We keep getting asked for the same thing by small contract packers: a line end that takes flat case blanks, makes them into cases, has a six-axis arm fill them, and tapes them shut, all guarded, with people able to see in. I want to build 20 a year and sell at about €190,000, so parts and bought items should stay near €95,000. We're a machine builder with a fabrication shop and two fitters. There's no money for moulds or press tools. The arm has to be ours, because we'll hold its drawings and spares.

Cases run from 180 x 140 x 200 high to 400 x 340 x 495 high (length, width, height), at six a minute when one pick fills a case. Packs arrive at 1,020 mm above the floor. They are up to 160 wide, 120 high and 5 kg, and at least 150 long. Sealed cases leave at 620 mm. The arm carries 25 kg at its flange, gripper included. One operator should change case size in half an hour.

The customer gives us 7.2 x 5.7 m of dry indoor floor and 2.7 m under the ducts, 400 V three-phase with 7 kW for us, and air at 6 bar. Total mass should be under 2.6 t, because some of these floors are upstairs. Nobody may reach anything that moves: safety distances to ISO 13857, robot to ISO 10218.

**Design reasoning**

**What the numbers ask for**

Six cases a minute gives each station 10 s. Blanks follow from the cases. Folded flat, they are 320 to 740 mm wide (length plus width) and 340 to 835 mm high (height plus two half-width flaps). The magazine must span that, and the sealer the cases made from them. The arm's worst load is 25 kg at full stretch. The floor sees that moment reversed every few seconds.

**One line or a corner**

I put the erector, the guarded cell and the sealer in one straight line. The alternative is the erector in front of the cell, with cases turning a corner. The guard with its product feed needs 3,555 mm of depth and the erector with its magazine 2,465, so that would be 6,020 mm against the 5,700 allowed. In line, the machine is 6,395 long and 5,100 deep.

The price decides the frames. They are welded S235 tube, 76.2 x 3 for the guard and 50.8 x 2 for the modules. Bolted aluminium profile needs no welding but costs more in material and connectors. Panels are folded 1.5 mm sheet. Hollow sections and thin sheet also keep the mass down. The guard is welded as two bays, 1,000 and 2,060 deep, and bolted together. Panes are 6 mm polycarbonate and the three doors 8 mm. Each door has a coded magnetic lock and a second switch at its top corner.

**Where the arm stands**

Hanging the arm from the guard would free floor. But a 3,000 N m peak from J2 at the middle of a 2,208 mm guard rail turns it by ML/12EI = 3.3 mrad, or nearly 6 mm at 1,730 mm reach. So the arm stands on its own pedestal, a 254 x 9.5 square tube 406 long between two plates. It turns by ML/EI = 0.06 mrad, about 0.1 mm at the tool. Four M20 anchors, 490 x 350 apart, see up to 3,000 x √(1/0.35² + 1/0.49²) / 2 = 5.3 kN each, on the diagonal. Each upstairs floor must be shown to hold that. Two thin links locate the guard from the pedestal, and give while the guard is levelled.

**The arm**

The links are 760 and 795 mm, with a 200 mm elbow offset. At 20 a year, sand castings need only patterns and core boxes. Base, turret, lower arm and elbow are iron. The forearm and wrist are A356, because their mass hangs on the longest lever.

With estimated link masses, J2 at full reach and tool down holds (45 x 0.38 + 35 x 0.85 + 18 x 1.4 + 30 x 1.58) x 9.81 = 1,170 N m. The motor gives 11.5 N m through 121:1, rated 1,180 after losses. One more kilogram in the forearm uses up the rest, and iron is 2.7 times as dense. J3 needs about 385 N m of its 410. J1 carries no weight: its 980 N m accelerates some 180 kg m² at full reach at 5 rad/s².

J5 is the limit to remember. A full gripper held level asks (17 x 0.39 + 8 x 0.25) x 9.81 = 85 N m against 63 rated. Pointing down it asks almost nothing, so programs keep a full tool within 45° of vertical. The same rule protects J4, rated 70 N m.

J1 to J3 use cycloidal reducers, J4 and J5 strain wave units, and J6 a bevel-planetary box, all with their own output bearings. Two wrist motors sit across the forearm and drive by toothed belts. J2 and J3 meet padded pins 2° past their ranges. J1 has no hard stop, and needs one unless ISO 10218 accepts the monitor's limit instead.

The gripper is a 250 x 360 plate with twelve 62 mm bellows cups. At 0.6 bar of vacuum one cup holds 0.06 x 2,463 mm² = 148 N, three times a 5 kg pack. The cup pitch of 70 x 80 puts at least one whole cup on any pack of 132 x 142 mm or more, wherever it lies under the plate. Narrower packs need a pick position taught to suit them. A check valve shuts any cup that finds nothing. The stem's lower flange is 11 mm thick. With 10, the holes for its four screws would reach 11.6 + 3 + 1.5 = 16.1 mm at the drill point, through the 15.9 mm plate and into the vacuum side. With 11 they end at 15.1.

**From blank to sealed case**

Blanks stand on two belts in the magazine. A head with four cups draws one out. A second plate with four more cups swings 90° and opens it. A 900 mm belt axis then carries the case past the flap tools into side belts. The bottom is taped there and the top in the sealer, both by bought tape heads. Side belts run at π x 51 x 112 / 60 = 0.30 m/s, so cases can follow 3 m apart at six a minute.

Motorised size change would mean several more servo axes. The price rules them out, so four hand cranks set the rails, table and sealer head, and clamp levers set the guides. From smallest to largest case that is 210 turns for the rails, 100 for the table and 148 for the head, about eight minutes at a turn a second. The two flap rollers still need a spanner.

**Keeping hands out**

Packs enter through a clear PET tunnel whose mouth is 850 mm from the pusher, which works under a fixed hood. A muted light curtain closes the way in from the outfeed, just ahead of the upper tape head. Stops, locks and curtain run on two channels and drop two contactors and both air dump valves. The arm is longer than this job needs and could touch the guard, so a safe motion monitor bounds every axis.

**Cables, assembly and service**

The arm's harness rises through the hollow J1 reducer, loops at J2 and J3, and passes along J4. The gripper's hose ends in a spiral round the stem, so J6 can wind it. The main cabinet hangs on the guard. Erector and sealer have their own smaller ones, which keeps most motor leads inside each module.

The modules are welded, coated and fitted out separately. The finished arm is lowered on to the pedestal and its two dowel holes are reamed in place. Then come the gripper, most of the panes and the doors. The erector's back panel is a switched door, and its tape roll has a door of its own.

**Check against the brief**

- Floor, 7.2 x 5.7 m: met without the outfeed's new guards, 6,395 x 5,100 over hinges, sealer head and rear cylinder, with doors shut. That leaves the guards 7,200 - 6,395 = 805 mm, to be checked against the belts' stopping time. But the erector cabinet's door, at the other end, takes about 690 of it to open. May it swing out beyond your 7.2 m? If not, that cabinet must move behind the erector.
- Height, 2.7 m: met by everything fixed, 2,406 at the beacon. An upright arm would pass 2.7 m, so it depends on the monitor's height zone.
- Mass, 2.6 t: met as drawn, on estimate, at 2,300 kg. The new guards, roofs and conveyor must fit into the other 300; to be added up and weighed.
- 25 kg at the flange: missed with a full gripper held level, where J5 needs 85 N m of its 63 rated. With the tool down it holds at the product belt, about 1 m from J1. Is that enough for you? If not, J2 to J5 all need larger drives, since at full reach those 85 N m come on top of J2's 1,170 and J3's 385. At full reach J2's margin is under 1 % and J3's 6 %, on masses still to be worked out from the castings, then tested.
- Case range: missed for the gripper. It enters cases from 260 x 370 mm up. Smaller ones need a smaller head on the same pins and screws, not yet drawn. Magazine, guides and sealer cover the whole range.
- Six cases a minute: to be tested, counting the erector's stops for loading blanks.
- Half-hour change: to be tested.
- Pack and case heights: met, 1,020 and 620 mm.
- 7 kW: not shown, even with the arm's amplifier set to draw at most 2.4 kW. At its full 5 kW, the rated loads alone would add to 8.0 kW. Conveyors and side belts, with 250 W for the outfeed's new conveyor, make 1.76 kW at their shafts, the erector's two servo axes 0.8 and the 24 V supply 0.48. I take their efficiencies as 60, 80 and 85 %, so they draw 1.76 / 0.6 + 0.8 / 0.8 + 0.48 / 0.85 = 4.5 kW, and 4.5 + 2.4 = 6.9. That is too close on assumed efficiencies, so the makers' figures must go in. The arm's pace with this limit is to be tested.
- 6 bar air: not shown for the cylinders and rotary actuators. They are rated at the full 6 bar, so their forces must be worked out after losses in filter and hoses. The vacuum it gives is to be tested.
- ISO 13857: missed at the outfeed, the tunnel, the magazine, over and under the modules, and under the guard. The upper tape head and the ends of the sealer's side belts lie outside the light curtain and need guards of their own, with the curtain moved out to their mouth, far enough off that the belts stop before a hand reaches them. Cases will then leave the belts inside those guards, so a short driven conveyor must carry them out. The 850 mm distance covers openings up to 120 mm, and a 120 mm pack needs my 130. The hold-back's pad is nearer than the pusher, 685 mm in. The tunnel must be longer, and its belt with it, by the missing 165 mm and as much as a shoulder gets into 130 mm, which is to be worked out. The magazine's mouth, which stays open above short blanks, needs a hinged cover over the stack, closed at its sides and end and switched like the doors, so loading will stop the erector. The way in below the blanks, between the magazine's rails, must be closed too. Erector and sealer stand open for 210 mm under their bottom rails, and a slot over 180 mm lets a whole body in. Skirts must close that gap, to a height worked out from the nearest moving part. The guard's 80 mm gap needs them too, with the case belt some 630 mm away and not 850. Transfer bay and sealer are open on top at 1,800 mm, in reach of the case axis and flap kicker, and need roofs. The guard is open at 2,097 mm, with J1 only 435 mm inside its right wall: the arm's distance must be worked out there, or the wall raised.
- ISO 10218: to be tested, with the monitor's zones set and the question of J1's hard stop settled.
- Cost: not costed; the parts list must be priced against your €95,000.

The model that follows doesn't have the changes that the list above leaves open. I won't release it before outfeed, tunnel, magazine, tops and undersides are closed off and the smaller head is drawn.

design.py (build123d, millimetres) builds the pieces and their assembly, and ends with product, the parts list, where each made piece names the folder of its shop programs. Its other words: bodies: what moves as one, the first standing still; joins: how the copies of a body hold; joints: a tree, each at 0 in the pose drawn; stops: copies that meet at the end of a range; loops: pins that close a linkage; couples: gears, screws, belts and cables; cables: drawn only; order: each copy with the way it comes from, and how far; show: about six seconds of the product at work; along: threaded on before the wire is fixed; in_place: wound, tied or threaded where it sits; yearly: how many are made in a year; spec: the ratings, loads, sizes and flows of such a product; drives: what moves each axis; tools: tool points with their payload; tolerances: datums, sizes and fits that matter, by piece. Part 1 of 12:

FILE: design.py
"""Guarded robot case-packing cell: case erector, six-axis arm in a glazed guard, and tape sealer.

Cases travel along +x. The origin is on the floor under the guard's front left corner.
"""
import math
from bisect import bisect
from functools import cache
from itertools import accumulate

from build123d import *


X, Y, Z = Vector(1, 0, 0), Vector(0, 1, 0), Vector(0, 0, 1)
RIGHT, LEFT, BACK, FRONT, UP, DOWN = X, -X, Y, -Y, Z, -Z
CUT = Mode.SUBTRACT

# ---- Stock: sheet and plate as the shop keeps them
SKIN, SHEET, PLATE_3, PLATE_5, PLATE_6, PLATE_10, PLATE_13, PLATE_25 = 1.52, 1.9, 3.04, 4.76, 6.35, 9.53, 12.7, 25.4
FOOT_T = 19.05  # plate that takes an M16 thread
PITCH = {3: 0.5, 4: 0.7, 5: 0.8, 6: 1, 8: 1.25, 10: 1.5, 12: 1.75, 16: 2, 20: 2.5}  # ISO metric coarse
CLEAR = {3: 3.4, 4: 4.5, 5: 5.5, 6: 6.6, 8: 9, 10: 11, 12: 13.5, 16: 18}  # ISO 273 clearance holes
PRESS, SHRINK, BEARING_PRESS, JOURNAL_PRESS = 0.05, 0.09, 0.02, 0.01  # interference: pressed, shrunk on, a bearing's outer ring in aluminium, an inner ring
SEAT_PLAY = 0.02  # an outer ring that stands still lies in an H7 seat, in retaining compound
SLIP = 0.03  # play of a keyed hub
EDGE_BREAK, WHEEL_CLEAR = 0.4, 5  # cut edges that lie open to the hand are ground to this chamfer, so far short of a bend; small pieces are tumbled
PLATE_SIDES, TRAY_SIDES = (UP, DOWN), (UP,)  # where these edges lie: round a plate's faces or a tube's ends, and at a tray's flange tips
CHANNEL_SIDES, ANGLE_SIDES, STEP_SIDES = (UP, FRONT, BACK), (UP, RIGHT, FRONT, BACK), (LEFT, RIGHT, FRONT, BACK)  # the tips and ends of folded sections
RIVET_NUT_HOLE = 9  # M6 threads in thin walls are rivet nuts
ROD_BEND_R, WASHER_T, GROMMET_HOLE, LOOM_HOLE = 50, 2, 14, 80

# ---- The case line
LINE_Y, LINE_Z = 630, 620  # centre and conveying height
CASE_W, NARROWEST = 340, 140  # slotted cases are 140 to 340 wide, 180 to 400 long and 200 to 495 high
GUIDE_TRAVEL = (CASE_W - NARROWEST) / 2  # guides, fence, side belts and flap rollers are clamped in slots; they stand at the widest, as fixed pieces

# ---- Guard
POST = 76.2
GUARD_TUBE = (POST, POST, 3)
GUARD_W, GUARD_D, FRONT_BAY = 2360, 3060, 1000
SILL_Z, GUARD_TOP = 80, 2097  # underside of the sills, top of the tubes
OPEN_LOW, OPEN_HIGH = SILL_Z + POST, GUARD_TOP - POST
OPEN_H, OPEN_MID = OPEN_HIGH - OPEN_LOW, (OPEN_LOW + OPEN_HIGH) / 2
HALF = POST / 2
LEFT_MULLION_X, RIGHT_MULLION_X, REAR_MULLION_X, LEFT_WALL_Y, RIGHT_WALL_Y = 905, 1545, 1455, 1850, 1610
MID_RAIL_Z, KICK_PANEL_TOP, DECK_BEARER_X = 1120, 1260, 1490
BEARER_GAP = 380  # between the two sills under the case conveyor
GUSSET = 330
FOOT_STEM, FOOT_INSET = 46, 16
PANE_T, DOOR_T, PANE_GAP, TAB_REACH = 6, 8, 4, 22
HINGE_SPAN, HINGE_SCREWS, HINGE_PIN, HINGE_LEAF_X = 960, 90, (2, 9), 32
HANDLE_SPAN, HANDLE_RISE, HANDLE_INSET, LOCK_SCREWS, LOCK_H = 120, 55, 45, 260, 38
WIDE_DOOR, NARROW_DOOR = LEFT_MULLION_X - HALF - POST, GUARD_W - POST - RIGHT_MULLION_X - HALF
CENTRE_W, CENTRE_X = RIGHT_MULLION_X - LEFT_MULLION_X - POST, (LEFT_MULLION_X + RIGHT_MULLION_X) / 2
RECESS_H, RECESS_D = 400, 190
PANEL_W, PANEL_H, PANEL_D, PANEL_X, PANEL_Z, PANEL_BACK = 365, 395, 70, 1190, 1380, 50
HANGER_X, HANGER_Y, RISER_X, PANEL_WAY = 1040, 24, 935, 24
SCREEN_W, SCREEN_H, SCREEN_RISE = 270, 195, 50
BEACON_XY, BEACON_D, BEACON_BASE, BEACON_TIER = 110, 64, 120, 62
MODULE_TOP = 1800  # erector, transfer and sealer
PICK_X, PICK_Z = 910, 1020  # middle and top of the product belt
ENTRY_Y, ENTRY_Z = 2060, 760  # cable entry in the right wall
BAY_LUG, BAY_LUG_ZS, PANE_RAIL_XS = 50, (300, 1700), (330, 555)  # the two bays are bolted together, by a foot plate on one and a pivot lug on the other
STIFFENER, STIFFENER_L, STIFFENER_INSET, SWITCH_INSET = (12.7, 31.75), 1670, 18, 68  # a bar inside each glazed door's free edge
STOP_BOX_ENDS, STOP_BOX_H, RESET_Y, REAR_STOP_Z, INSIDE_STOP_Z, PENDANT, PENDANT_Z = (-95, 55), 56, -72, 1400, 1180, (170, 300, 50), 1050

# ---- Pedestal
ARM_X, ARM_Y, PEDESTAL_H, PEDESTAL_TUBE = 1925, 1290, 450, (254, 254, 9.5)
ARM_BOLTS = 320
TIE_L = ARM_Y - PEDESTAL_TUBE[0] / 2 - FRONT_BAY - POST
CROSS_SILL_Y = 2 * ARM_Y - FRONT_BAY - HALF

# ---- Arm: links and pose
SHOULDER_OUT, SHOULDER_UP, LOWER_L, ELBOW_OFFSET, FOREARM_L, FLANGE_L = 150, 505, 760, 200, 795, 100
SWING, LEAN, DROOP = 8, 6, 33  # J1 from -x, lower arm from upright, forearm below level
J2_RANGE, J3_RANGE = (-105, 155), (-86, 160)  # from upright, and from square to the lower arm
CAST_STOCK = 4
RIM_BREAK = 0.3  # the chamfer mill breaks the open rims of the castings' machined faces by this; they are drawn sharp

# ---- Arm: reducers, from the output face inward
# output and case diameters, flange (diameter, from, to), length, case and output screws (circle, count, thread), input (outside, bore)
J1_REDUCER = dict(output=170, case=210, flange=(250, 28, 48), length=73, outer=(233, 12, 10), inner=(130, 9, 12), input=(74, 62))
J2_REDUCER = dict(output=160, case=186, flange=(221, 25, 50), length=80, outer=(204, 12, 10), inner=(128, 12, 12), input=(42, 24))
J3_REDUCER = dict(output=112, case=130, flange=(159, 20, 40), length=65, outer=(145, 12, 8), inner=(86, 9, 10), input=(34, 19))
J4_REDUCER = dict(output=120, case=140, flange=(170, 48, 60), length=72, outer=(158, 8, 6), inner=(96, 8, 8), input=(50, 30))
J5_REDUCER = dict(output=62, case=86, flange=(107, 24, 34), length=37, outer=(97, 8, 5), inner=(42, 6, 6), input=(24, 0))
J6_REDUCER = dict(output=63, case=54, flange=(86, 22, 30), length=120, outer=(74, 6, 5), inner=(50, 4, 6), input=(22, 12))
GREASED = (J1_REDUCER, J2_REDUCER, J3_REDUCER)  # open to the grease rooms of the castings

# ---- Arm: servo motors: frame, length, flange thickness, pilot, screws (circle, thread), shaft (diameter, length, key)
BIG_SERVO = dict(frame=130, length=205, flange=12, pilot=110, screws=(145, 8), shaft=(24, 58, 8))
ELBOW_SERVO = dict(frame=100, length=150, flange=10, pilot=95, screws=(115, 6), shaft=(19, 45, 6))
ROLL_SERVO = dict(frame=80, length=125, flange=8, pilot=70, screws=(90, 5), shaft=(14, 35, 5))
WRIST_SERVO = dict(frame=60, length=108, flange=8, pilot=50, screws=(70, 4), shaft=(14, 30, 5))

# ---- Arm: stations inside the links
J1_MODULE, J1_PINION, J1_WHEEL, J1_FACE = 2, 25, 83, 18
J4_MODULE, J4_PINION, J4_WHEEL, J4_FACE = 1, 51, 81, 12
J1_CENTRES, J4_CENTRES = J1_MODULE * (J1_PINION + J1_WHEEL) / 2, J4_MODULE * (J4_PINION + J4_WHEEL) / 2
BACKLASH = 0.08
PILOT_L, PILOT_PLAY = 4, 0.02  # the seats of motors and reducers are measured and cut again to H7
MOTOR_CORD, MOTOR_GLAND, CORD_R, REDUCER_GLAND, CASE_RING_RISE, FACE_RING_INSET = 1.5, (2, 1.15), 1, (2.7, 1.55), 8, 15  # O-rings of the grease rooms, and their glands' width and depth
PORT_THREAD, PORT_DRILL, GAUGE_HOLE = 10, 8.5, 4
STOP_PIN_D, STOP_PIN_L, ARM_SPOT, J2_STOP_R, J3_STOP_R, OVERTRAVEL = 36, 31, 116, 130, 100, 2
HARNESS_XS, HARNESS_HOLE, HARNESS_BORE, CLAMP_RISE, CLIP_RISE = (190, 610), 44, 38, 32, 11
COIL_D, COIL_TURNS, COIL_PITCH = 136, 3.5, 17  # the gripper's spiral hose
ROOT_FLANGE_D, ROOT_FLANGE_L, ROOT_FLANGE_WEB, ROOT_FLANGE_RIM, ROOT_CIRCLE = 166, 16, 7, (1, 13), 152
TAIL_BEARING_SEAT, WRIST_BEARING_SEAT, SHAFT_BEARING_SEAT = 42 + SEAT_PLAY, 62 - BEARING_PRESS, 28 + SEAT_PLAY  # 6806, 6908, 6001
BASE_W, BASE_FOOT, BASE_TAIL, DECK_LOW, DECK_Z = 375, 22, 250, 128, 150
SKIRT_Z, J1_GEAR_Z, J1_MOTOR_Z = 155, 228, 285
ARM_SIDE, HUB_FLOOR, HUB_RIM = 110, 132, 208  # lower arm, to the right of the arm's middle plane
J2_MOTOR_SIDE, J3_MOTOR_SIDE, ELBOW_RIM = 5, 26, 70
ELBOW_BACK, J4_GEAR_X, ELBOW_FRONT, J4_OUTPUT_X = 70, 91, 300, 360
FOREARM_ROOT = J4_OUTPUT_X + ROOT_FLANGE_L
COUPLING_X, COUPLING_Y, COUPLING_STOCK, HOSE_EYE_Y = 210, 294, 5, 322
J6_MOTOR_X, J5_MOTOR_X, FORK_X = 520, 605, 686
FORK_GAP, CHEEK, PULLEY_SIDE, WRIST_SIDE, WRIST_NOSE = 47, 66, 82, 44, 70
PULLEY_D, WRIST_BELT_T = 37, 2  # 24 teeth, 5M
COVER_R, COVER_TAIL_R, COVER_H, COVER_L, CAP_H = 61, 50, 36, 305, 60
SPOT_FACE_D, SPOT_FACE_DEPTH = 16, 1.5  # under the belt covers' screw heads; they run out over the rounded edge
COVER_SEAT = COVER_H - SPOT_FACE_DEPTH
LOWER_ROWS = [(-130, -130, 130, 114, 204, 5, 160), (20, -128, 128, 114, 204, 5, 160), (130, -98, 98, 114, 204, 5, 160), (260, -74, 72, 114, 202, 4, 160),
              (450, -64, 62, 116, 200, 4, 160), (620, -68, 68, 114, 202, 4, 160), (740, -88, 88, 114, 204, 5, 160), (850, -90, 90, 114, 204, 5, 160)]
LOWER_ENDS = dict(start=(130, "z"), end=(90, "z"))
LOWER_HUBS = [(0, 192, 156, J2_REDUCER), (LOWER_L, 146, 112, J3_REDUCER)]  # x, hub, opening, reducer
STOP_PINS = [(J2_STOP_R, 0), (LOWER_L - J3_STOP_R, 0)]
NECK_ROWS = [(-300, 30, 110, -50, 50, 3, 0), (-240, -4, 112, -74, 74, 3, 0), (-170, -46, 112, -62, 62, 4, 0), (-100, -86, 115, -54, 54, 4, 0), (-20, -112, 116, -50, 50, 4, 0)]
ELBOW_ROWS = [(64, -40, 270, -62, 62, 4, 0), (130, -2, 282, -76, 76, 3, 0), (220, 60, 288, -86, 86, 2.5, 0), (306, 106, 292, -93, 93, 2, 0)]
ELBOW_ROOM = [(84, 92, 262, -54, 54, 4, 0), (130, 50, 272, -64, 64, 3, 0), (220, 72, 279, -77, 77, 2.5, 0), (280, 104, 281, -81, 81, 2.1, 0)]
FOREARM_ROWS = [(364, -85, 85, -85, 85, 2, 0), (392, -84, 84, -84, 84, 2, 0), (424, -67, 67, -84, 84, 3, 0), (460, -58, 58, -84, 84, 4.5, 0), (600, -60, 60, -85, 85, 5, 0),
                (785, -68, 68, -85, 85, 5, 0), (863, -68, 68, -85, 85, 5, 0)]
FOREARM_ROOM = [(396, -62, 62, -54, 54, 2.2, 0), (450, -50, 50, -57, 57, 4, 0), (600, -52, 52, -57, 57, 4, 0), (676, -55, 55, -57, 57, 4, 0)]
WRIST_ROWS = [(-54, -54, 54, -62, 62, 4, 0), (8, -54, 54, -62, 62, 4, 0), (42, -49, 49, -56, 56, 2.8, 0), (74, -46, 46, -50, 50, 2, 0)]
BOARD_W, BOARD_H, BOARD_T, BOARD_X, SPACER_L = 56, 56, 1.6, -37, 8

# ---- Vacuum tool. It is the format part for cases from 260 x 370 up; a smaller case takes a head of its own size on the same pins and screws
STEM_L, STEM_FLANGE, TOOL_W, TOOL_L, CHAMBER_H, CHAMBER_FLOOR, CHAMBER_WALL, CUP_L = 132, 11, 250, 360, 23, 8, 20, 62
TOOL_T, CUP_VALVE_L = 15.88, 16
CHAMBER_W, CHAMBER_L = TOOL_W - 20, TOOL_L - 20
SEAL_CORD, GROOVE_W, GROOVE_DEPTH, SEAL_PATH = 2.4, 3.175, 1.9, (CHAMBER_W - 31, CHAMBER_L - 31, 16.5)  # the cord is squeezed by a fifth
G18, G18_PITCH = 9.7, 0.907  # ISO 228 G1/8

# ---- Parts that the modules share
BAR = 50.8
FRAME_TUBE, LIGHT_TUBE, BEAM_TUBE = (BAR, BAR, 2), (38.1, 38.1, 2), (BAR, 2 * BAR, 2)
LEG_Z, LOW_RAIL_Z = 75, 210  # ends of the legs, undersides of the bottom rails
COVER_LIP, COVER_SET_BACK, DOOR_GAP, WELD_HINGE_PIN, PULL_HOLE, PULL_INSET, CATCH_DEPTH, CATCH_RISE = 20, 5, 3, (1.5, 7), (34, 110), 52, 25, 80
ROTARY_H, ROTARY_TABLE, FOLD_RISE, FOLD_LEAD = 45, 55, 220, 70  # a folding arm's pivot, from the fold and from the rod that takes the flap over
FOLD_ARM = [(212, 40), (192, 40), (174, -48), (98, -88), (34, -8), (22, 28), (-30, 28), (-30, -22), (92, -124), (182, -100), (208, -52), (216, -6)]
ROD_D, PLOUGH, PLOUGH_SIDE, PLOUGH_ROLL, PLOUGH_NOTCH = 19.05, (65, 33, 370), 20, 63, 48  # a plough's straight, angle and reach
SLIDE_H, SLIDE_CARRIAGE, SLIDE_CAP = 70, 120, 25
ROLLER_D, BELT_T, DECK_T, TAKE_UP, SIDE_BELT_EDGES, SET_SCREW_Z = 51, 2, PLATE_10, 24, (8, 93), 16
FEED_SHAFT, SIDE_SHAFT = (12, 42), (20, 72)  # diameter and length of the gearmotors' shafts
CROWN = 0.4  # pulleys and side idlers fall off by this over their outer quarters, which keeps the belts at their height
LEAD, NUT_D, COLLAR_H = 16, 25, 13  # M16 adjusting screws
TAPE_FLANGE, REEL = 4, (-20, 360)  # the reel's spindle, from the tape head's flange

# ---- Belt conveyors: (centres, belt width)
CASE_RUN, PICK_RUN, FEED_RUN = (2040, 400), (1850, 400), (1165, 160)
CASE_DRIVE_X, PICK_DRIVE_Y, FEED_DRIVE_X, FEED_Y = 260, 1160, 1260, 3180
DRUM_D, SHAFT_D, KEY_W, SIDE_PLAY, SIDE_LOW, SIDE_HIGH, SIDE_TAIL = 76.2, 25, 7.938, 13, -60, 38, 66
BELT_RISE = DRUM_D / 2 + BELT_T
GEARBOX_OUT, GEARBOX_W, TORQUE_ARM = 42, 78, 105  # from the side plate
BEAM_Z, BEAM_FROM, BRACKET_XS = 410, 395, (780, 1610)
BEARER_L = GUARD_D - POST - CROSS_SILL_Y - HALF  # the deck and the case conveyor lie on like bearers
BEAM_TO = BEAM_FROM + BEARER_L
STRIP_L, STRIP_XS, STRIP_Y = 300, (560, 1010, 1340, 1880), 8
FENCE_FROM, FENCE_L, FENCE_H, FENCE_ARM_L, FENCE_ARM_XS, LANE_PLAY = 310, 1970, 130, 174, (450, 1250, 2100), 3
GUIDE_XS, GUIDE_L, GUIDE_H, GUIDE_CLAMP = (595, 1920), 340, 170, 25
CLAMP_X, CLAMP_W, CLAMP_H, STOP_X, PUSH_Z, PUSH_STROKE, PAD_SINK, PAD_T = 1320, 380, 400, 1590, 100, 160, (19, 6), 12
GATE_X, GATE_Z, STAND_H, STAND_AXIS = 835, 800, 360, 324
EYE_XS, EYE_POST_H, EYE_RISE, CLAMP_EYE, STOP_EYE, FEED_EYE = (935, 2250), 220, 190, (-160, PUSH_Z), (120, 50), (0, 45)
PUSHER_STROKE, PUSHER_Y, GANTRY_Y, GANTRY_Z = 260, 3225, 2900, 1220
# Products are up to 160 wide and 120 high. They come through a tunnel, whose mouth is 850 from the pusher (ISO 13857), into a fixed hood
HATCH, FEED_TUNNEL_FROM, FEED_TUNNEL_CLEAR, FEED_TUNNEL_LOW, FEED_TUNNEL_SCREWS = (470, 350), -130, 130, 966, [(160, 984), (400, 984)]
PUSHER_HOOD_FROM, PUSHER_HOOD_TO, PUSHER_HOOD_BACK, PUSHER_HOOD_TOP, HOOD_TAB_XS = 500, 1357, 3345, 1280, (800, 1090)
HOLD_X, HOLD_Z, HOLD_EYE, FEED_GUIDE_ENDS, GEARBOX_NOTCH = 620, 1070, (78, 0), (550, 710), (1186, 1314)  # the hold-back grips the queue while a counted row runs on

# ---- Case erector and transfer section
ERECTOR_LEFT, ERECTOR_RIGHT, TRANSFER_RIGHT, ERECTOR_FRONT, ERECTOR_BACK = -2115, -800, -10, -120, 920
ERECTOR_BAY, TRANSFER_BAY, ERECTOR_D = ERECTOR_RIGHT - ERECTOR_LEFT - 2 * BAR, TRANSFER_RIGHT - ERECTOR_RIGHT - BAR, ERECTOR_BACK - ERECTOR_FRONT - 2 * BAR
HEADER_Z, END_RAIL_Z, ROOF_BEAM_Y, TRANSFER_DOOR_Z, TUNNEL_TOP = 1415, 820, 515, 230, 1300
SCORE_X, CASE_FACE_Y = -1565, LINE_Y + CASE_W / 2  # the blank's middle score, and the squared case's back
# The head draws a blank out, opens it in front of the tongue, carries it round the tongue's post on to the line, and on into the side belts.
CASE_STROKE, CASE_RETREAT, PICK_STROKE, PICK_OFFSET, PICK_Y, FLAT_CUP_L, SUCTION_LOW = 900, 200, 700, 120, 755, 25, 745
TONGUE_X, TONGUE_REACH, HOOD_Z = -1350, 360, 1300
TRANSFER_BELT_X, TRANSFER_CENTRES, LOWER_TAPE_X, SKID_W = -750, 915, -380, 120

# ---- Blank magazine
STAND_LEFT, STAND_RIGHT, STAND_Z, MAGAZINE_YS, STAND_FOOT_INSET = -1800, -1115, 212, (-890, -186), (40, 595)
TABLE_LEFT, TABLE_RIGHT, TABLE_Z = -2065, -860, 470
ROD_HOLE, SLEEVE, SLEEVE_L = 19.3, (25.4, 3), 150
PIVOT_X, PIVOT_SPAN, PIVOT_RISE, SCISSOR_W, LIFT_DOWN, LIFT_UP = -1755, 545, 18, 34, 147, 20
JACK_X, JACK_Y, JACK_WORM_SPOT, WEAR_TAPE, FOLLOWER_L, FINGER_H, FINGER_EYE = -1400, -450, (20, 25), 1, 600, 300, 18
# The left rail closes a little further, to 321 for the smallest blank. The table is lowered until the blanks' bottom score lies at conveying height.
RAIL_CLOSE = 14
RAIL_XS, RAIL_DRIVE_Y, RAIL_AXIS_Z, RAIL_CENTRES, RAIL_H, RAIL_LOW = (-1735, -1400), 105, 570, 1605, 168, TABLE_Z + BAR + WEAR_TAPE
GUIDE_ROD_YS, WIDTH_SCREW_Y = (-750, -330), -800
SLAT_TUBE, SLAT_PITCH, SLAT_COUNTS, SLAT_LOW, SLAT_HIGH, SLAT_Y = (38.1, 12.7, 1.2), 42, (7, 11), 300, 1412, -138
SHUTTER_TIE_T = 7.94
GUIDE_WING = [(60, PLATE_3 / 2), (90, 22)]  # an upright guide's flared edge, from its bend to its tip

# ---- Tape sealer
SEALER_LEFT, SEALER_RIGHT, OUTFEED_RIGHT, SEALER_FRONT, SEALER_BACK = 2390, 3440, 3840, 85, 975
COLUMN_TUBE, SEALER_RAIL_Z, OUTFEED_TOP, SKIRT_W, ISOLATOR_Z = (114.3, BAR, 3), 870, 785, 190, 500
SEALER_BAY, OUTFEED_BAY, SEALER_D = SEALER_RIGHT - COLUMN_TUBE[0] - SEALER_LEFT - BAR, OUTFEED_RIGHT - SEALER_RIGHT - BAR, SEALER_BACK - SEALER_FRONT - 2 * BAR
SEALER_BELT_X, SEALER_CENTRES, INFEED_TOP = 2400, 1550, 380
HEAD_FROM, HEAD_TO, HEAD_W, HEAD_H, HEAD_Z, UPPER_TAPE_X, HEAD_TRAVEL = 3290, 3990, 170, 190, 1125, 3730, (-305, 95)
BRIDGE_X, BRIDGE_YS, COLUMN_ROD_D, BUSH_D, BUSH_L = 3360, (175, 885), 25.4, 50, 120
KICKER_X, SKI_REACH, SKI_STAY_X, PRESS_ROLLER_X = 2450, 600, 2780, 3660
CURTAIN_X, CURTAIN_Z, CURTAIN_L, SEALER_STOP_SPOT = 3400, 840, 1120, (200, -110)  # a light curtain closes the outfeed, and is muted for a case
OUTFEED_BUTTONS = [(-120, 10), (-100, -45)]  # the lower one resets the light curtain

# ---- Cabinets: width, height, depth
MAIN_BOX, ERECTOR_BOX, SEALER_BOX = (770, 1820, 385), (780, 940, 265), (550, 550, 165)
MAIN_BOX_Y, MAIN_BOX_TOP, ERECTOR_BOX_Y, ERECTOR_BOX_TOP, SEALER_BOX_X, SEALER_BOX_TOP = 2665, 1923, 500, 1765, 2915, 898
BOX_LIP, BACK_PLATE_H, DIN_L, DIN_H, ISOLATOR_X = 32, 25, 440, 7.5, -170
GASKET_W, GASKET_T = 15, 4.2  # a door's rim is welded shut at the corners, and has a foam gasket
MAIN_ROWS, MAIN_DUCTS, AMPLIFIER_Y, ERECTOR_ROWS, SEALER_ROWS = (720, 460, 180, -640), (590, 330, 20), -250, (250, -50), (0,)
ERECTOR_WAY, SEALER_WAY = (0, -375), (0, -195)  # cable ways in the backs
LOCK_HOLE, FAN_HOLE, FAN_SPOTS, GLAND_WAY, GLAND_Y = 22.4, 177, [(0, -690), (130, 690)], (460, 60), -80
EARTH_SPOTS, DOOR_EARTH = [(-250, -720), (-250, -130), (-150, -100)], 90  # on the back plates, and from a door's hinge
DEVICE_SIZES = {"protector": (45, 100, 100), "isolator": (54, 90, 76), "breaker": (54, 86, 72), "contactor": (45, 86, 104), "supply": (70, 125, 125), "logic": (190, 100, 76), "safety": (113, 100, 115),
                "inverter": (72, 150, 140), "starter": (45, 110, 96), "remote": (110, 100, 72), "terminals": (120, 56, 44)}


# ---- Features
def at(x=0, y=0, z=0, up=Z, along=None):
    """A place with its z axis toward up. On a wall, its y axis points to the ceiling."""
    along = along or (X if abs(up.Z) > 0.9 else Z.cross(up))
    return Plane((x, y, z), x_dir=along, z_dir=up).location


def each(frames, *places):
    """Every place in every frame."""
    return [frame * place for frame in frames for place in places]


def on(spots, z=0, up=Z):
    """Places at the spots of a hole pattern."""
    return [at(x, y, z, up) for x, y in spots]


def placed(piece, places):
    return [place * piece for place in places]


def grid(dx, dy, x=0, y=0):
    """The corners of a rectangle about x, y; a pair if one side is 0."""
    return sorted({(x + i * dx / 2, y + j * dy / 2) for i in (-1, 1) for j in (-1, 1)})


def circle(pcd, count, start=0, x=0, y=0):
    turns = [math.radians(start + 360 * k / count) for k in range(count)]
    return [(x + pcd / 2 * math.cos(a), y + pcd / 2 * math.sin(a)) for a in turns]


def polar(r, angle):
    return circle(2 * r, 1, angle)[0]


def block(x0, x1, y0, y1, z0, z1, r=0, plane=Plane.XY, mode=Mode.ADD):
    """A rectangle, with corner radius r, extruded from z0 to z1."""
    with BuildSketch(plane.offset(z0)) as outline:
        with Locations(((x0 + x1) / 2, (y0 + y1) / 2)):
            RectangleRounded(x1 - x0, y1 - y0, r) if r else Rectangle(x1 - x0, y1 - y0)
    extrude(outline.sketch, z1 - z0, dir=plane.z_dir, mode=mode)


def slab(w, h, z0, z1, r=0, x=0, y=0, plane=Plane.XY, mode=Mode.ADD):
    block(x - w / 2, x + w / 2, y - h / 2, y + h / 2, z0, z1, r, plane, mode)


def prism(points, z0, z1, r=0, plane=Plane.XY, mode=Mode.ADD):
    with BuildSketch(plane.offset(z0)) as outline:
        with BuildLine():
            FilletPolyline(*points, radius=r, close=True) if r else Polyline(*points, close=True)
        make_face()
    extrude(outline.sketch, z1 - z0, dir=plane.z_dir, mode=mode)


def boss(d, z0, z1, spots=((0, 0),), plane=Plane.XY, mode=Mode.ADD):
    with BuildSketch(plane.offset(z0)) as outline:
        with Locations(*spots):
            Circle(d / 2)
    extrude(outline.sketch, z1 - z0, dir=plane.z_dir, mode=mode)


def bore(d, z0, z1, spots=((0, 0),), plane=Plane.XY):
    boss(d, z0, z1, spots, plane, CUT)


def slot(length, width, z0, z1, spots=((0, 0),), plane=Plane.XY, mode=CUT):
    """A slot along x, length between the centres of its ends."""
    with BuildSketch(plane.offset(z0)) as outline:
        with Locations(*spots):
            SlotCenterToCenter(length, width)
    extrude(outline.sketch, z1 - z0, dir=plane.z_dir, mode=mode)


def hexagon(flats, z0, z1, mode=Mode.ADD):
    prism(circle(flats / math.cos(math.radians(30)), 6), z0, z1, mode=mode)


def lathe(profile, plane=Plane.XY, mode=Mode.ADD):
    """A profile of (radius, z) or (radius, z, corner radius) revolved about the plane's z axis."""
    with BuildSketch(Plane(plane.origin, x_dir=plane.x_dir, z_dir=-plane.y_dir)) as outline:
        with BuildLine():
            Polyline(*[p[:2] for p in profile], close=True)
        make_face()
        for r, z, blend in (p for p in profile if len(p) == 3):
            fillet(outline.vertices().sort_by_distance((r, z, 0))[0], blend)
    revolve(outline.sketch, Axis(plane.origin, plane.z_dir), mode=mode)


def groove(r0, r1, z0, z1):
    lathe([(r0, z0), (r1, z0), (r1, z1), (r0, z1)], mode=CUT)


def sheet_section(points, t, plane):
    """Sheet of thickness t along its middle line, bent to an inside radius of 1.5 t."""
    line = [Vector(p) for p in points]
    normals = [Z.cross(b - a).normalized() for a, b in zip(line, line[1:])]
    mitres = [(a + b) / (1 + a.dot(b)) * (t / 2) for a, b in zip(normals[:1] + normals, normals + normals[-1:])]
    left, right = [p + m for p, m in zip(line, mitres)], [p - m for p, m in zip(line, mitres)]
    with BuildSketch(plane) as outline:
        with BuildLine():
            Polyline(*right, *left[::-1], close=True)
        make_face()
        for k, (a, b) in enumerate(zip(normals, normals[1:]), 1):
            inner, outer = (left[k], right[k]) if a.cross(b).Z > 0 else (right[k], left[k])
            fillet(outline.vertices().sort_by_distance(inner)[0], 1.5 * t)
            fillet(outline.vertices().sort_by_distance(outer)[0], 2.5 * t)
    return outline.sketch


def fold(points, t, z0, z1, plane=Plane.XY):
    extrude(sheet_section(points, t, plane.offset(z0)), z1 - z0, dir=plane.z_dir)


# ---- Shapes that several pieces share
def tube_blank(section, length):
    """Hollow section (width, depth, wall) along z, as sawn."""
    w, h, wall = section
    with BuildPart() as part:
        slab(w, h, 0, length, 1.5 * wall)
        slab(w - 2 * wall, h - 2 * wall, 0, length, 0.5 * wall, mode=CUT)
    return part.part


def tube(section, length, holes=(), through=()):
    """A hollow section whose ends are deburred inside and out. holes: (diameter, heights) in its -y wall; through: in both y walls."""
    h = section[1]
    with BuildPart() as part:
        add(deburred(tube_blank(section, length)))
        for d, heights in holes:
            bore(d, 0, h, [(0, z) for z in heights], Plane.XZ)
        for d, heights in through:
            bore(d, -h, h, [(0, z) for z in heights], Plane.XZ)
    return part.part


def plate(w, h, t, holes=(), r=0):
    """A rectangular plate about the origin. holes: (diameter, spots)."""
    with BuildPart() as part:
        slab(w, h, 0, t, r)
        for d, spots in holes:
            bore(d, 0, t, spots)
    return part.part


def profile(points, t, holes=(), r=0):
    with BuildPart() as part:
        prism(points, 0, t, r)
        for d, spots in holes:
            bore(d, 0, t, spots)
    return part.part


def ring(outside, inside, z0, z1):
    with BuildPart() as part:
        boss(outside, z0, z1)
        if inside:
            bore(inside, z0, z1)
    return part.part


def turned(points):
    with BuildPart() as part:
        lathe(points)
    return part.part


def channel(w, depth, length, t, holes=()):
    """A folded U along y. Its web lies on z = 0 and its flanges rise."""
    x = (w - t) / 2
    with BuildPart() as part:
        fold([(-x, depth), (-x, t / 2), (x, t / 2), (x, depth)], t, -length / 2, length / 2, Plane.XZ)
        for d, spots in holes:
            bore(d, 0, t, spots)
    return part.part


def tray(w, h, depth, t, holes=()):
    """A panel on z = 0 with four rising flanges and relieved corners."""
    relief = 3 * t
    with BuildPart() as part:
        for span, length, plane in ((w, h, Plane.XZ), (h, w, Plane.YZ)):
            x = (span - t) / 2
            fold([(-x, depth), (-x, t / 2), (x, t / 2), (x, depth)], t, relief - length / 2, length / 2 - relief, plane)
        for d, spots in holes:
            bore(d, 0, t, spots)
    return part.part


def faces_on(blank, side):
    """The faces that lie in a plane, or furthest out in a direction."""
    if isinstance(side, Plane):
        return [face for face in blank.faces().filter_by(side) if side.contains(face.center(), 0.01)]
    return blank.faces().group_by(Axis((0, 0, 0), side))[-1]


def cut_edges(blank, face):
    """The edges of a face's outline and windows, short of any bend. Round holes are covered by what goes into them."""
    up, rims = face.normal_at(), [wire for wire in face.wires() if wire.edges().filter_by(GeomType.LINE)]
    edges = [edge for rim in rims for edge in rim.edges()]
    bends = [edge for bend in blank.faces().filter_by(GeomType.CYLINDER) for edge in bend.edges() if edge in edges and bend.normal_at(edge @ 0.5).dot(up) > 0.99]
    return [edge for edge in edges if all(edge.distance_to(bend) > WHEEL_CLEAR for bend in bends)]


def deburred(blank, sides=PLATE_SIDES):
    """A cut blank with its edges broken on these sides."""
    with BuildPart() as part:
        add(blank)
        chamfer([edge for side in sides for face in faces_on(part.part, side) for edge in cut_edges(part.part, face)], EDGE_BREAK)
    return part.part


def belt(centres, d, t, z0, z1):
    """A closed belt on two wheels of diameter d, one at the origin and one on +x."""
    with BuildPart() as part:
        slot(centres, d + 2 * t, z0, z1, [(centres / 2, 0)], mode=Mode.ADD)
        slot(centres, d, z0, z1, [(centres / 2, 0)])
    return part.part


@cache
def cap_screw(m, length):
    head, key = {3: (5.5, 2.5), 4: (7, 3), 5: (8.5, 4), 6: (10, 5), 8: (13, 6), 10: (16, 8), 12: (18, 10), 16: (24, 14)}[m]  # ISO 4762
    with BuildPart() as part:
        boss(m, -length, 0)
        boss(head, 0, m)
        hexagon(key, 0.45 * m, m, CUT)
    return part.part


@cache
def button_screw(m, length):
    head, key = {3: (5.7, 2), 4: (7.6, 2.5), 5: (9.5, 3), 6: (10.5, 4), 8: (14, 5)}[m]  # ISO 7380
    with BuildPart() as part:
        lathe([(0, -length), (m / 2, -length), (m / 2, 0), (head / 2, 0), (head / 2, 0.15 * m), (0.62 * key, 0.55 * m), (0, 0.55 * m)])
        hexagon(key, 0.2 * m, m, CUT)
    return part.part


def washer_screw(length):
    """An M6 button screw whose captive washer spreads its load on plastic."""
    with BuildPart() as part:
        add(Pos(Z=WASHER_T) * button_screw(6, length))
        boss(18, 0, WASHER_T)
    return part.part


def grommet(hole, inside, wall):
    """A rubber ring whose flange lies on z = 0 and whose lip springs out under the wall."""
    r = hole / 2
    return turned([(inside / 2, 2), (r + 3, 2), (r + 3, 0), (r, 0), (r, -wall), (r + 0.7, -wall), (r - 0.5, -wall - 2), (inside / 2, -wall - 2)])


def edge_bush(hole, inside, length):
    """A flanged rubber bush with rounded mouths, for a hole in a cast wall."""
    r = hole / 2 - 0.05
    return turned([(inside / 2, 3, 2), (r + 3, 3), (r + 3, 0), (r, 0), (r, -length), (inside / 2, -length, 1.5)])


def o_ring(d, cord, z):
    """d is the diameter of the cord's middle."""
    with BuildPart() as part:
        with BuildSketch(Plane.XZ):
            with Locations((d / 2, z)):
                Circle(cord / 2)
        revolve(axis=Axis.Z)
    return part.part


def nut(m, flats, height):
    with BuildPart() as part:
        hexagon(flats, 0, height)
        bore(m, 0, height)
    return part.part


def lock_nut(m, flats, height):
    with BuildPart() as part:
        hexagon(flats, 0, height)
        boss(0.85 * flats, height, height + 0.3 * m)
        bore(m, 0, 2 * height)
    return part.part


def foot(pad, cone, seat):
    """An M16 levelling foot whose lock nut bears under a foot plate at height seat."""
    with BuildPart() as part:
        lathe([(0, 0), (pad / 2, 0), (pad / 2, 8), (15, cone), (8, cone), (8, seat + FOOT_STEM), (0, seat + FOOT_STEM)])
        hexagon(24, seat - 13, seat)
    return part.part


def opening(up, wall, a, b, low, high):
    """A wall opening from a to b and low to high: its width, height and middle."""
    x, y = (wall, (a + b) / 2) if up.X else ((a + b) / 2, wall)
    return b - a, high - low, at(x, y, (low + high) / 2, up)


def tab_spots(w, h):
    rows = [0] if h < 300 else [160 - h / 2, h / 2 - 160] + [0] * (h > 1200)
    return [(side * (w / 2 - TAB_REACH), y) for side in (-1, 1) for y in rows]


def tabs(frame, spots):
    """Pane tabs behind the spots, each with its root toward the nearer post."""
    return [frame * at(x, y, -PLATE_6, along=X if x < 0 else -X) for x, y in spots]


def pane(gap, more=()):
    w, h, _ = gap
    return plate(w - 2 * PANE_GAP, h - 2 * PANE_GAP, PANE_T, [(8, tab_spots(w, h) + list(more))], r=4)


def glazed_door(w, rise):
    with BuildPart() as part:
        block(PANE_GAP, w - PANE_GAP, PANE_GAP - OPEN_H / 2, OPEN_H / 2 - PANE_GAP, -DOOR_T, 0, r=4)
        for y in (-HINGE_SPAN / 2, HINGE_SPAN / 2):
            bore(7, -DOOR_T, 0, grid(0, HINGE_SCREWS, HINGE_LEAF_X, y))
        bore(7, -DOOR_T, 0, grid(0, HANDLE_SPAN, w - HANDLE_INSET, rise))
        bore(8, -DOOR_T, 0, [(w - STIFFENER_INSET, y) for _, y in STIFFENER_SCREWS])
    return part.part


def beacon_tier(top=False):
    r, h = BEACON_D / 2, BEACON_TIER
    return turned([(0, -8), (20, -8), (20, 0), (r, 0)] + ([(r, h, 10), (0, h)] if top else [(r, h), (20, h), (20, h - 10), (0, h - 10)]))


def push_button(head):
    """A 22 mm panel device: threaded barrel behind z = 0, head in front."""
    return turned([(0, -45), (10, -45), (10, -18), (11, -18), (11, 0)] + head)


# ---- Lofted bodies of the arm's castings
def rib(x, y0, y1, z0, z1, n, mid, slope, side):
    """The outline across X at x: y0 to y1 wide at height mid, z0 to z1 high. n: 2 an ellipse, 3 full, 6 nearly square; (above, below) if they differ. Both halves lean in from mid by slope, the draft."""
    y, half, edges = (y0 + y1) / 2, (y1 - y0) / 2, []
    for high, power in zip((z1 - mid, z0 - mid), n if isinstance(n, tuple) else (n, n)):
        if abs(high) < 1e-6:
            edges.append(Edge.make_line((x, y1, mid), (x, y0, mid)))
            continue
        lean = min(slope * abs(high), 0.6 * half)
        turns = [k * math.pi / 400 for k in range(401)]
        rise = [abs(math.sin(t)) ** (2 / power) if 0 < k < 400 else 0 for k, t in enumerate(turns)]
        fine = [Vector(x, y + (half - lean * r) * math.copysign(abs(math.cos(t)) ** (2 / power), math.cos(t)), mid + high * r) for t, r in zip(turns, rise)]
        run = [0, *accumulate((b - a).length for a, b in zip(fine, fine[1:]))]
        spots = [(bisect(run, s := run[-1] * k / 12) - 1, s) for k in range(1, 12)]
        points = [fine[0], *(fine[i] + (fine[i + 1] - fine[i]) * ((s - run[i]) / (run[i + 1] - run[i])) for i, s in spots), fine[-1]]
        ways = [Vector(0, -lean, way * high).normalized() * (run[-1] / 12) for way in (1, -1)]
        edges.append(Edge.make_spline(points, ways, parameters=list(range(13)), scale=False))
    return Wire([edges[side < 0], Edge.make_line((x, y0, mid), (x, y1, mid))] if side else edges)


def rounded(s, depth, how):
    """Rows that close the end s over depth: a "dome", a barrel about "y" or "z" (which narrows at its tip, for draft), or "flat" with an edge of that radius."""
    x, y0, y1, z0, z1, n, mid = s
    y, out = (y0 + y1) / 2, []
    for f in (0.12, 0.2, 0.3, 0.4, 0.5, 0.6, 0.7, 0.8, 0.87, 0.93, 0.97, 0.99, 1):
        fy, fz = {"dome": (f, f), "y": (1, f), "z": (f, 1 - (1 - f) ** 4 * 1.3), "flat": (1, 1)}[how]
        edge = abs(depth) * (1 - f) * (how == "flat")
        out.append((x + depth * (1 - math.sqrt(1 - f * f)), y + (y0 - y) * fy + edge, y + (y1 - y) * fy - edge, mid + (z0 - mid) * fz + edge, mid + (z1 - mid) * fz - edge, n, mid))
    return out


def even(rows):
    """Rows at even steps, on curves that pass through the given ones and never overshoot them: a loft through uneven sections bulges."""
    flat = [(*r[:5], *(r[5] if isinstance(r[5], tuple) else (r[5], r[5])), r[6]) for r in rows]
    steps = [math.hypot(b[0] - a[0], max(abs(v - u) for u, v in zip(a[1:5], b[1:5]))) for a, b in zip(flat, flat[1:])]
    rates = [[(v - u) / h for u, v in zip(a, b)] for a, b, h in zip(flat, flat[1:], steps)]
    slopes = [rates[0], *([2 * p * q / (p + q) if p * q > 0 else 0 for p, q in zip(a, b)] for a, b in zip(rates, rates[1:])), rates[-1]]
    out, count = [], min(max(round(sum(steps) / 15), 20), 40)
    for i in range(count):
        s, k = i * sum(steps) / (count - 1), 0
        while k < len(steps) - 1 and s > steps[k]:
            s, k = s - steps[k], k + 1
        t, h = s / steps[k], steps[k]
        r = [(1 + 2 * t) * (1 - t) ** 2 * a + t * (1 - t) ** 2 * h * p + t * t * (3 - 2 * t) * b + t * t * (t - 1) * h * q for a, b, p, q in zip(flat[k], flat[k + 1], slopes[k], slopes[k + 1])]
        out.append((*r[:5], (r[5], r[6]), r[7]))
    return out


def laid(rows, wall, start, end, past):
    rows = [(*r[:5], r[5] if len(r) > 5 else 2.5, r[6] if len(r) > 6 else (r[3] + r[4]) / 2) for r in rows]
    if wall:
        slope = lambda k, i: (rows[min(k + 1, len(rows) - 1)][i] - rows[max(k - 1, 0)][i]) / (rows[min(k + 1, len(rows) - 1)][0] - rows[max(k - 1, 0)][0])
        rows = [(r[0], *(r[i] + wall * math.hypot(1, slope(k, i)) * (1 if i % 2 else -1) for i in range(1, 5)), *r[5:]) for k, r in enumerate(rows)]
    for way, how in ((1, start), (-1, end)):
        first, rest = (rows[0], rows[1:]) if way > 0 else (rows[-1], rows[-2::-1])
        first = (first[0] + way * (wall if how else -past * bool(wall)), *first[1:])
        rows = ((rounded(first, way * max(how[0] - wall, 1), how[1]) if how else [first]) + rest)[::way]
    return even(rows)


def body(rows, wall=0.0, start=None, end=None, side=0, past=1.0, draft=1.5, plane=Plane.XY):
    """A smooth solid along X through rows (x, y0, y1, z0, z1, n, mid); n and mid may be left off; mid = z0 (a flat bottom) is for solid bodies with square or dome ends only.
    start, end: (depth, "dome", "y", "z" or "flat") closes that end inside the first or last x, round or with an edge radius, and the next row lies further in than depth; None cuts it square and leaves it open.
    With wall: the room inside, which runs past an open end. side: 1 or -1 gives only what lies above or below mid; a room then reaches 1 past it, so that a half shell is the one less the other. plane: where X, Y and Z lie."""
    rows = [(*r[:6], r[6] - side * bool(wall)) for r in laid(rows, wall, start, end, past)]
    near = [(rows[max(k - 1, 0)], rows[min(k + 1, len(rows) - 1)]) for k in range(len(rows))]
    steep = [min(math.hypot(1, max(abs(b[1] - a[1]), abs(b[2] - a[2])) / (b[0] - a[0])), 4) for a, b in near]
    return Solid.make_loft([plane * rib(*r, math.tan(math.radians(draft)) * s, side) for r, s in zip(rows, steep)])


# ---- Machined faces of castings
def facing(x=0, y=0, z=0, out=Z, along=None):
    """The plane of a machined face; out points away from the metal."""
    return Plane((x, y, z), x_dir=along or (Y if out.X else X), z_dir=out)


def pad(plane, w, h, stock=2 * CAST_STOCK):
    """An open face that is milled flat."""
    return plane, w, h, 0, stock


def seat(plane, d, depth):
    """A round pocket whose floor is the plane."""
    return plane, d, d, d / 2, depth


def machined(skin, rooms, faces, holes):
    """A casting less its cores, milled faces and holes (plane, spots, diameter, depth, "tap", "ream", "blind", "drill" or "spot face")."""
    drilled = []
    for plane, spots, d, depth, how in holes:
        core, tip = round(d - PITCH.get(d, 0), 1) / 2, -depth - 3 * PITCH.get(d, 0)
        floor = [(core, -depth), (core, tip), (0, tip)] if how == "tap" else [(0, -depth)]  # tap holes are drilled three pitches deeper
        if how in ("blind", "ream"):  # these end in the drill's point
            floor = [(0, -depth - 0.3 * d)]
        hole = turned([(0, 0), (d / 2, 0), (d / 2, -depth), *floor])
        drilled += [plane.location * Pos(x, y) * hole for x, y in spots]
    with BuildPart() as part:
        add(skin)
        for room in rooms:
            add(room, mode=CUT)
        for plane, w, h, r, depth in faces:
            bore(w, 0, depth, plane=plane) if w == 2 * r else slab(w, h, 0, depth, r, plane=plane, mode=CUT)
        add(drilled, mode=CUT)
    return part.part


def frustum(w, h, z0, z1, r, x=0, y=0, draft=2):
    """A rounded block that narrows from z0 toward z1."""
    lean = abs(z1 - z0) * math.tan(math.radians(draft))
    with BuildSketch(Plane((x, y, z0))) as root:
        RectangleRounded(w, h, r)
    with BuildSketch(Plane((x, y, z1))) as tip:
        RectangleRounded(w - 2 * lean, h - 2 * lean, r - lean)
    loft([root.sketch, tip.sketch], ruled=True)


def trim(back, front, side):
    """Cuts a body's sides flat, and gives its ends draft from the parting at z = 0."""
    lean = 0.02 * side
    prism([(back, 0), (back + lean, -side), (front - lean, -side), (front, 0), (front - lean, side), (back + lean, side)], -400, 100, plane=Plane.XZ, mode=Mode.INTERSECT)


@cache
def base_core():
    with BuildPart() as part:
        frustum(160, 166, -CAST_STOCK, 118, 14, x=90 - BASE_TAIL)
        fillet(part.edges().group_by(Axis.Z)[-1], 5)
        frustum(160, 166, -CAST_STOCK, -40, 14, x=90 - BASE_TAIL, draft=4)
        lathe([(0, -45), (147, -45), (150, -CAST_STOCK), (132, DECK_LOW - CAST_STOCK, 12), (36, DECK_LOW - CAST_STOCK), (34, 190), (0, 190)])
    return part.part


@cache
def base_skin():
    with BuildPart() as part:
        frustum(BASE_W, BASE_W, -CAST_STOCK, BASE_FOOT + 2, 28)
        lathe([(0, 10), (178, 10), (176, BASE_FOOT + 3), (158, BASE_FOOT + 6, 10), (141, DECK_Z + 3 + CAST_STOCK), (0, DECK_Z + 3 + CAST_STOCK)])
        frustum(170, 196, -CAST_STOCK, 132, 16, x=79.5 - BASE_TAIL, draft=1.2)
    return part.part


@cache
def turret_skin():
    with BuildPart() as part:
        lathe([(0, SKIRT_Z - 10), (142, SKIRT_Z - 3), (142, 256, 22), (112, 278, 30), (0, 284)], J1_PLANE)
        for side in (70, -70):
            frustum(142, 76, 0, side, 8, -SHOULDER_OUT - J1_CENTRES, J1_MOTOR_Z - SHOULDER_UP - 32)
        lathe([(0, -8), (21, -8), (20, 3), (0, 3)], GAUGE_PAD)
        add(body(NECK_ROWS, plane=Plane((0, 0, 0), x_dir=Y, z_dir=Z)))
        lathe([(0, -70), (123, -70, 5), (126, 0), (123, J2_SEAT + CAST_STOCK), (0, J2_SEAT + CAST_STOCK)])
        lathe([(0, -72), (112, -72), (104, 0, 10), (0, 0)], mode=CUT)  # the J2 motor's cup
        lathe([(0, 33), (87, 33, 4), (90, 70), (0, 70)], mode=CUT)
        for out in (Z, -Z):
            lathe([(0, 14), (32, 14, 10), (46, 90), (0, 90)], facing(-42, -168, 0, out), CUT)
    return part.part


@cache
def turret_core():
    ledge = J1_SEAT - CAST_STOCK
    return turned([(0, 90), (124, 105), (129, 140), (129, ledge, 4), (101, ledge), (101, 219, 3), (87, 219), (87, 248, 4), (24, 248), (24, 330), (0, 334)])


@cache
def lower_arm_skin():
    with BuildPart() as part:
        add(body(LOWER_ROWS, **LOWER_ENDS))
        for x, hub, _, _ in LOWER_HUBS:
            low, high = ARM_SIDE - 3 - CAST_STOCK, HUB_RIM + CAST_STOCK
            lathe([(0, low), (hub / 2, low), (hub / 2 + 4, 160), (hub / 2, high), (0, high)], facing(x))
    return part.part


@cache
def lower_arm_core():
    with BuildPart() as part:
        add(body(LOWER_ROWS, 9, **LOWER_ENDS))
        for (x, hub, mouth, _), (pin, _) in zip(LOWER_HUBS, STOP_PINS):
            bore(hub - 16, ARM_SIDE - 10, HUB_FLOOR + CAST_STOCK, [(x, 0)])
            slot(abs(pin - x), 40, ARM_SIDE - 10, HUB_FLOOR + CAST_STOCK, [((x + pin) / 2, 0)])  # leaves a rib for the stop pin
            lathe([(0, 150), (mouth / 2 + 1, 150), (mouth / 2, HUB_RIM + CAST_STOCK + 1), (mouth / 2 - 4, HUB_RIM + 50), (0, HUB_RIM + 50)], facing(x))
    return part.part


@cache
def elbow_skin():
    rim = ELBOW_RIM + CAST_STOCK
    with BuildPart() as part:
        add(body(ELBOW_ROWS))
        trim(ELBOW_BACK - CAST_STOCK - 1, ELBOW_FRONT + CAST_STOCK + 1, 100)
        lathe([(0, -rim), (88, -rim), (91, 0), (88, rim), (0, rim)])
        lathe([(0, -20), (30, -20), (24, 3), (0, COUPLING_STOCK)], facing(COUPLING_X, COUPLING_Y, 0, Y))
        for side in (32, -32):
            frustum(20, 80, 0, side, 8, ELBOW_FRONT - 16, HOSE_EYE_Y - 16)
    return part.part


@cache
def elbow_cores():
    with BuildPart() as gear_room:
        add(body(ELBOW_ROOM))
        lathe([(0, 260), (66, 260), (66, 370), (0, 376)], facing(0, ELBOW_OFFSET, 0, X))
        lathe([(0, 22), (30, 25), (30, 100), (0, 100)], facing(0, ELBOW_OFFSET - J4_CENTRES, 0, X))
    motor_room = turned([(0, -120), (72, -120), (75, -76), (75, 22, 3), (43, 22), (43, 48), (61, 48, 3), (61, 76), (58, 110), (0, 110)])
    return gear_room.part, motor_room


@cache
def forearm_skin():
    with BuildPart() as part:
        add(body(FOREARM_ROWS, end=(68, "z")))
        trim(FOREARM_ROOT - 3 - CAST_STOCK, FOREARM_L + 67, CHEEK + 3)
    return part.part

@cache
def forearm_core():
    with BuildPart() as part:
        add(body(FOREARM_ROOM))
        lathe([(0, FOREARM_ROOT - 55), (15, FOREARM_ROOT - 52), (16, FOREARM_ROOT - 9), (16, FORK_X + 20), (0, FORK_X + 20)], facing(out=X))
        for side in (FORK_GAP, -FORK_GAP):
            frustum(220, 210, 0, side, 10, FORK_X + 108)
    return part.part


@cache
def wrist_skin():
    with BuildPart() as part:
        add(body(WRIST_ROWS, start=(54, "z")))
        trim(-53, WRIST_NOSE + 3.5, WRIST_SIDE + 3)
    return part.part


@cache
def wrist_core():
    return turned([(0, -75), (23, -75), (25, -WRIST_SIDE - 3), (24, 31, 3), (0, 31)])
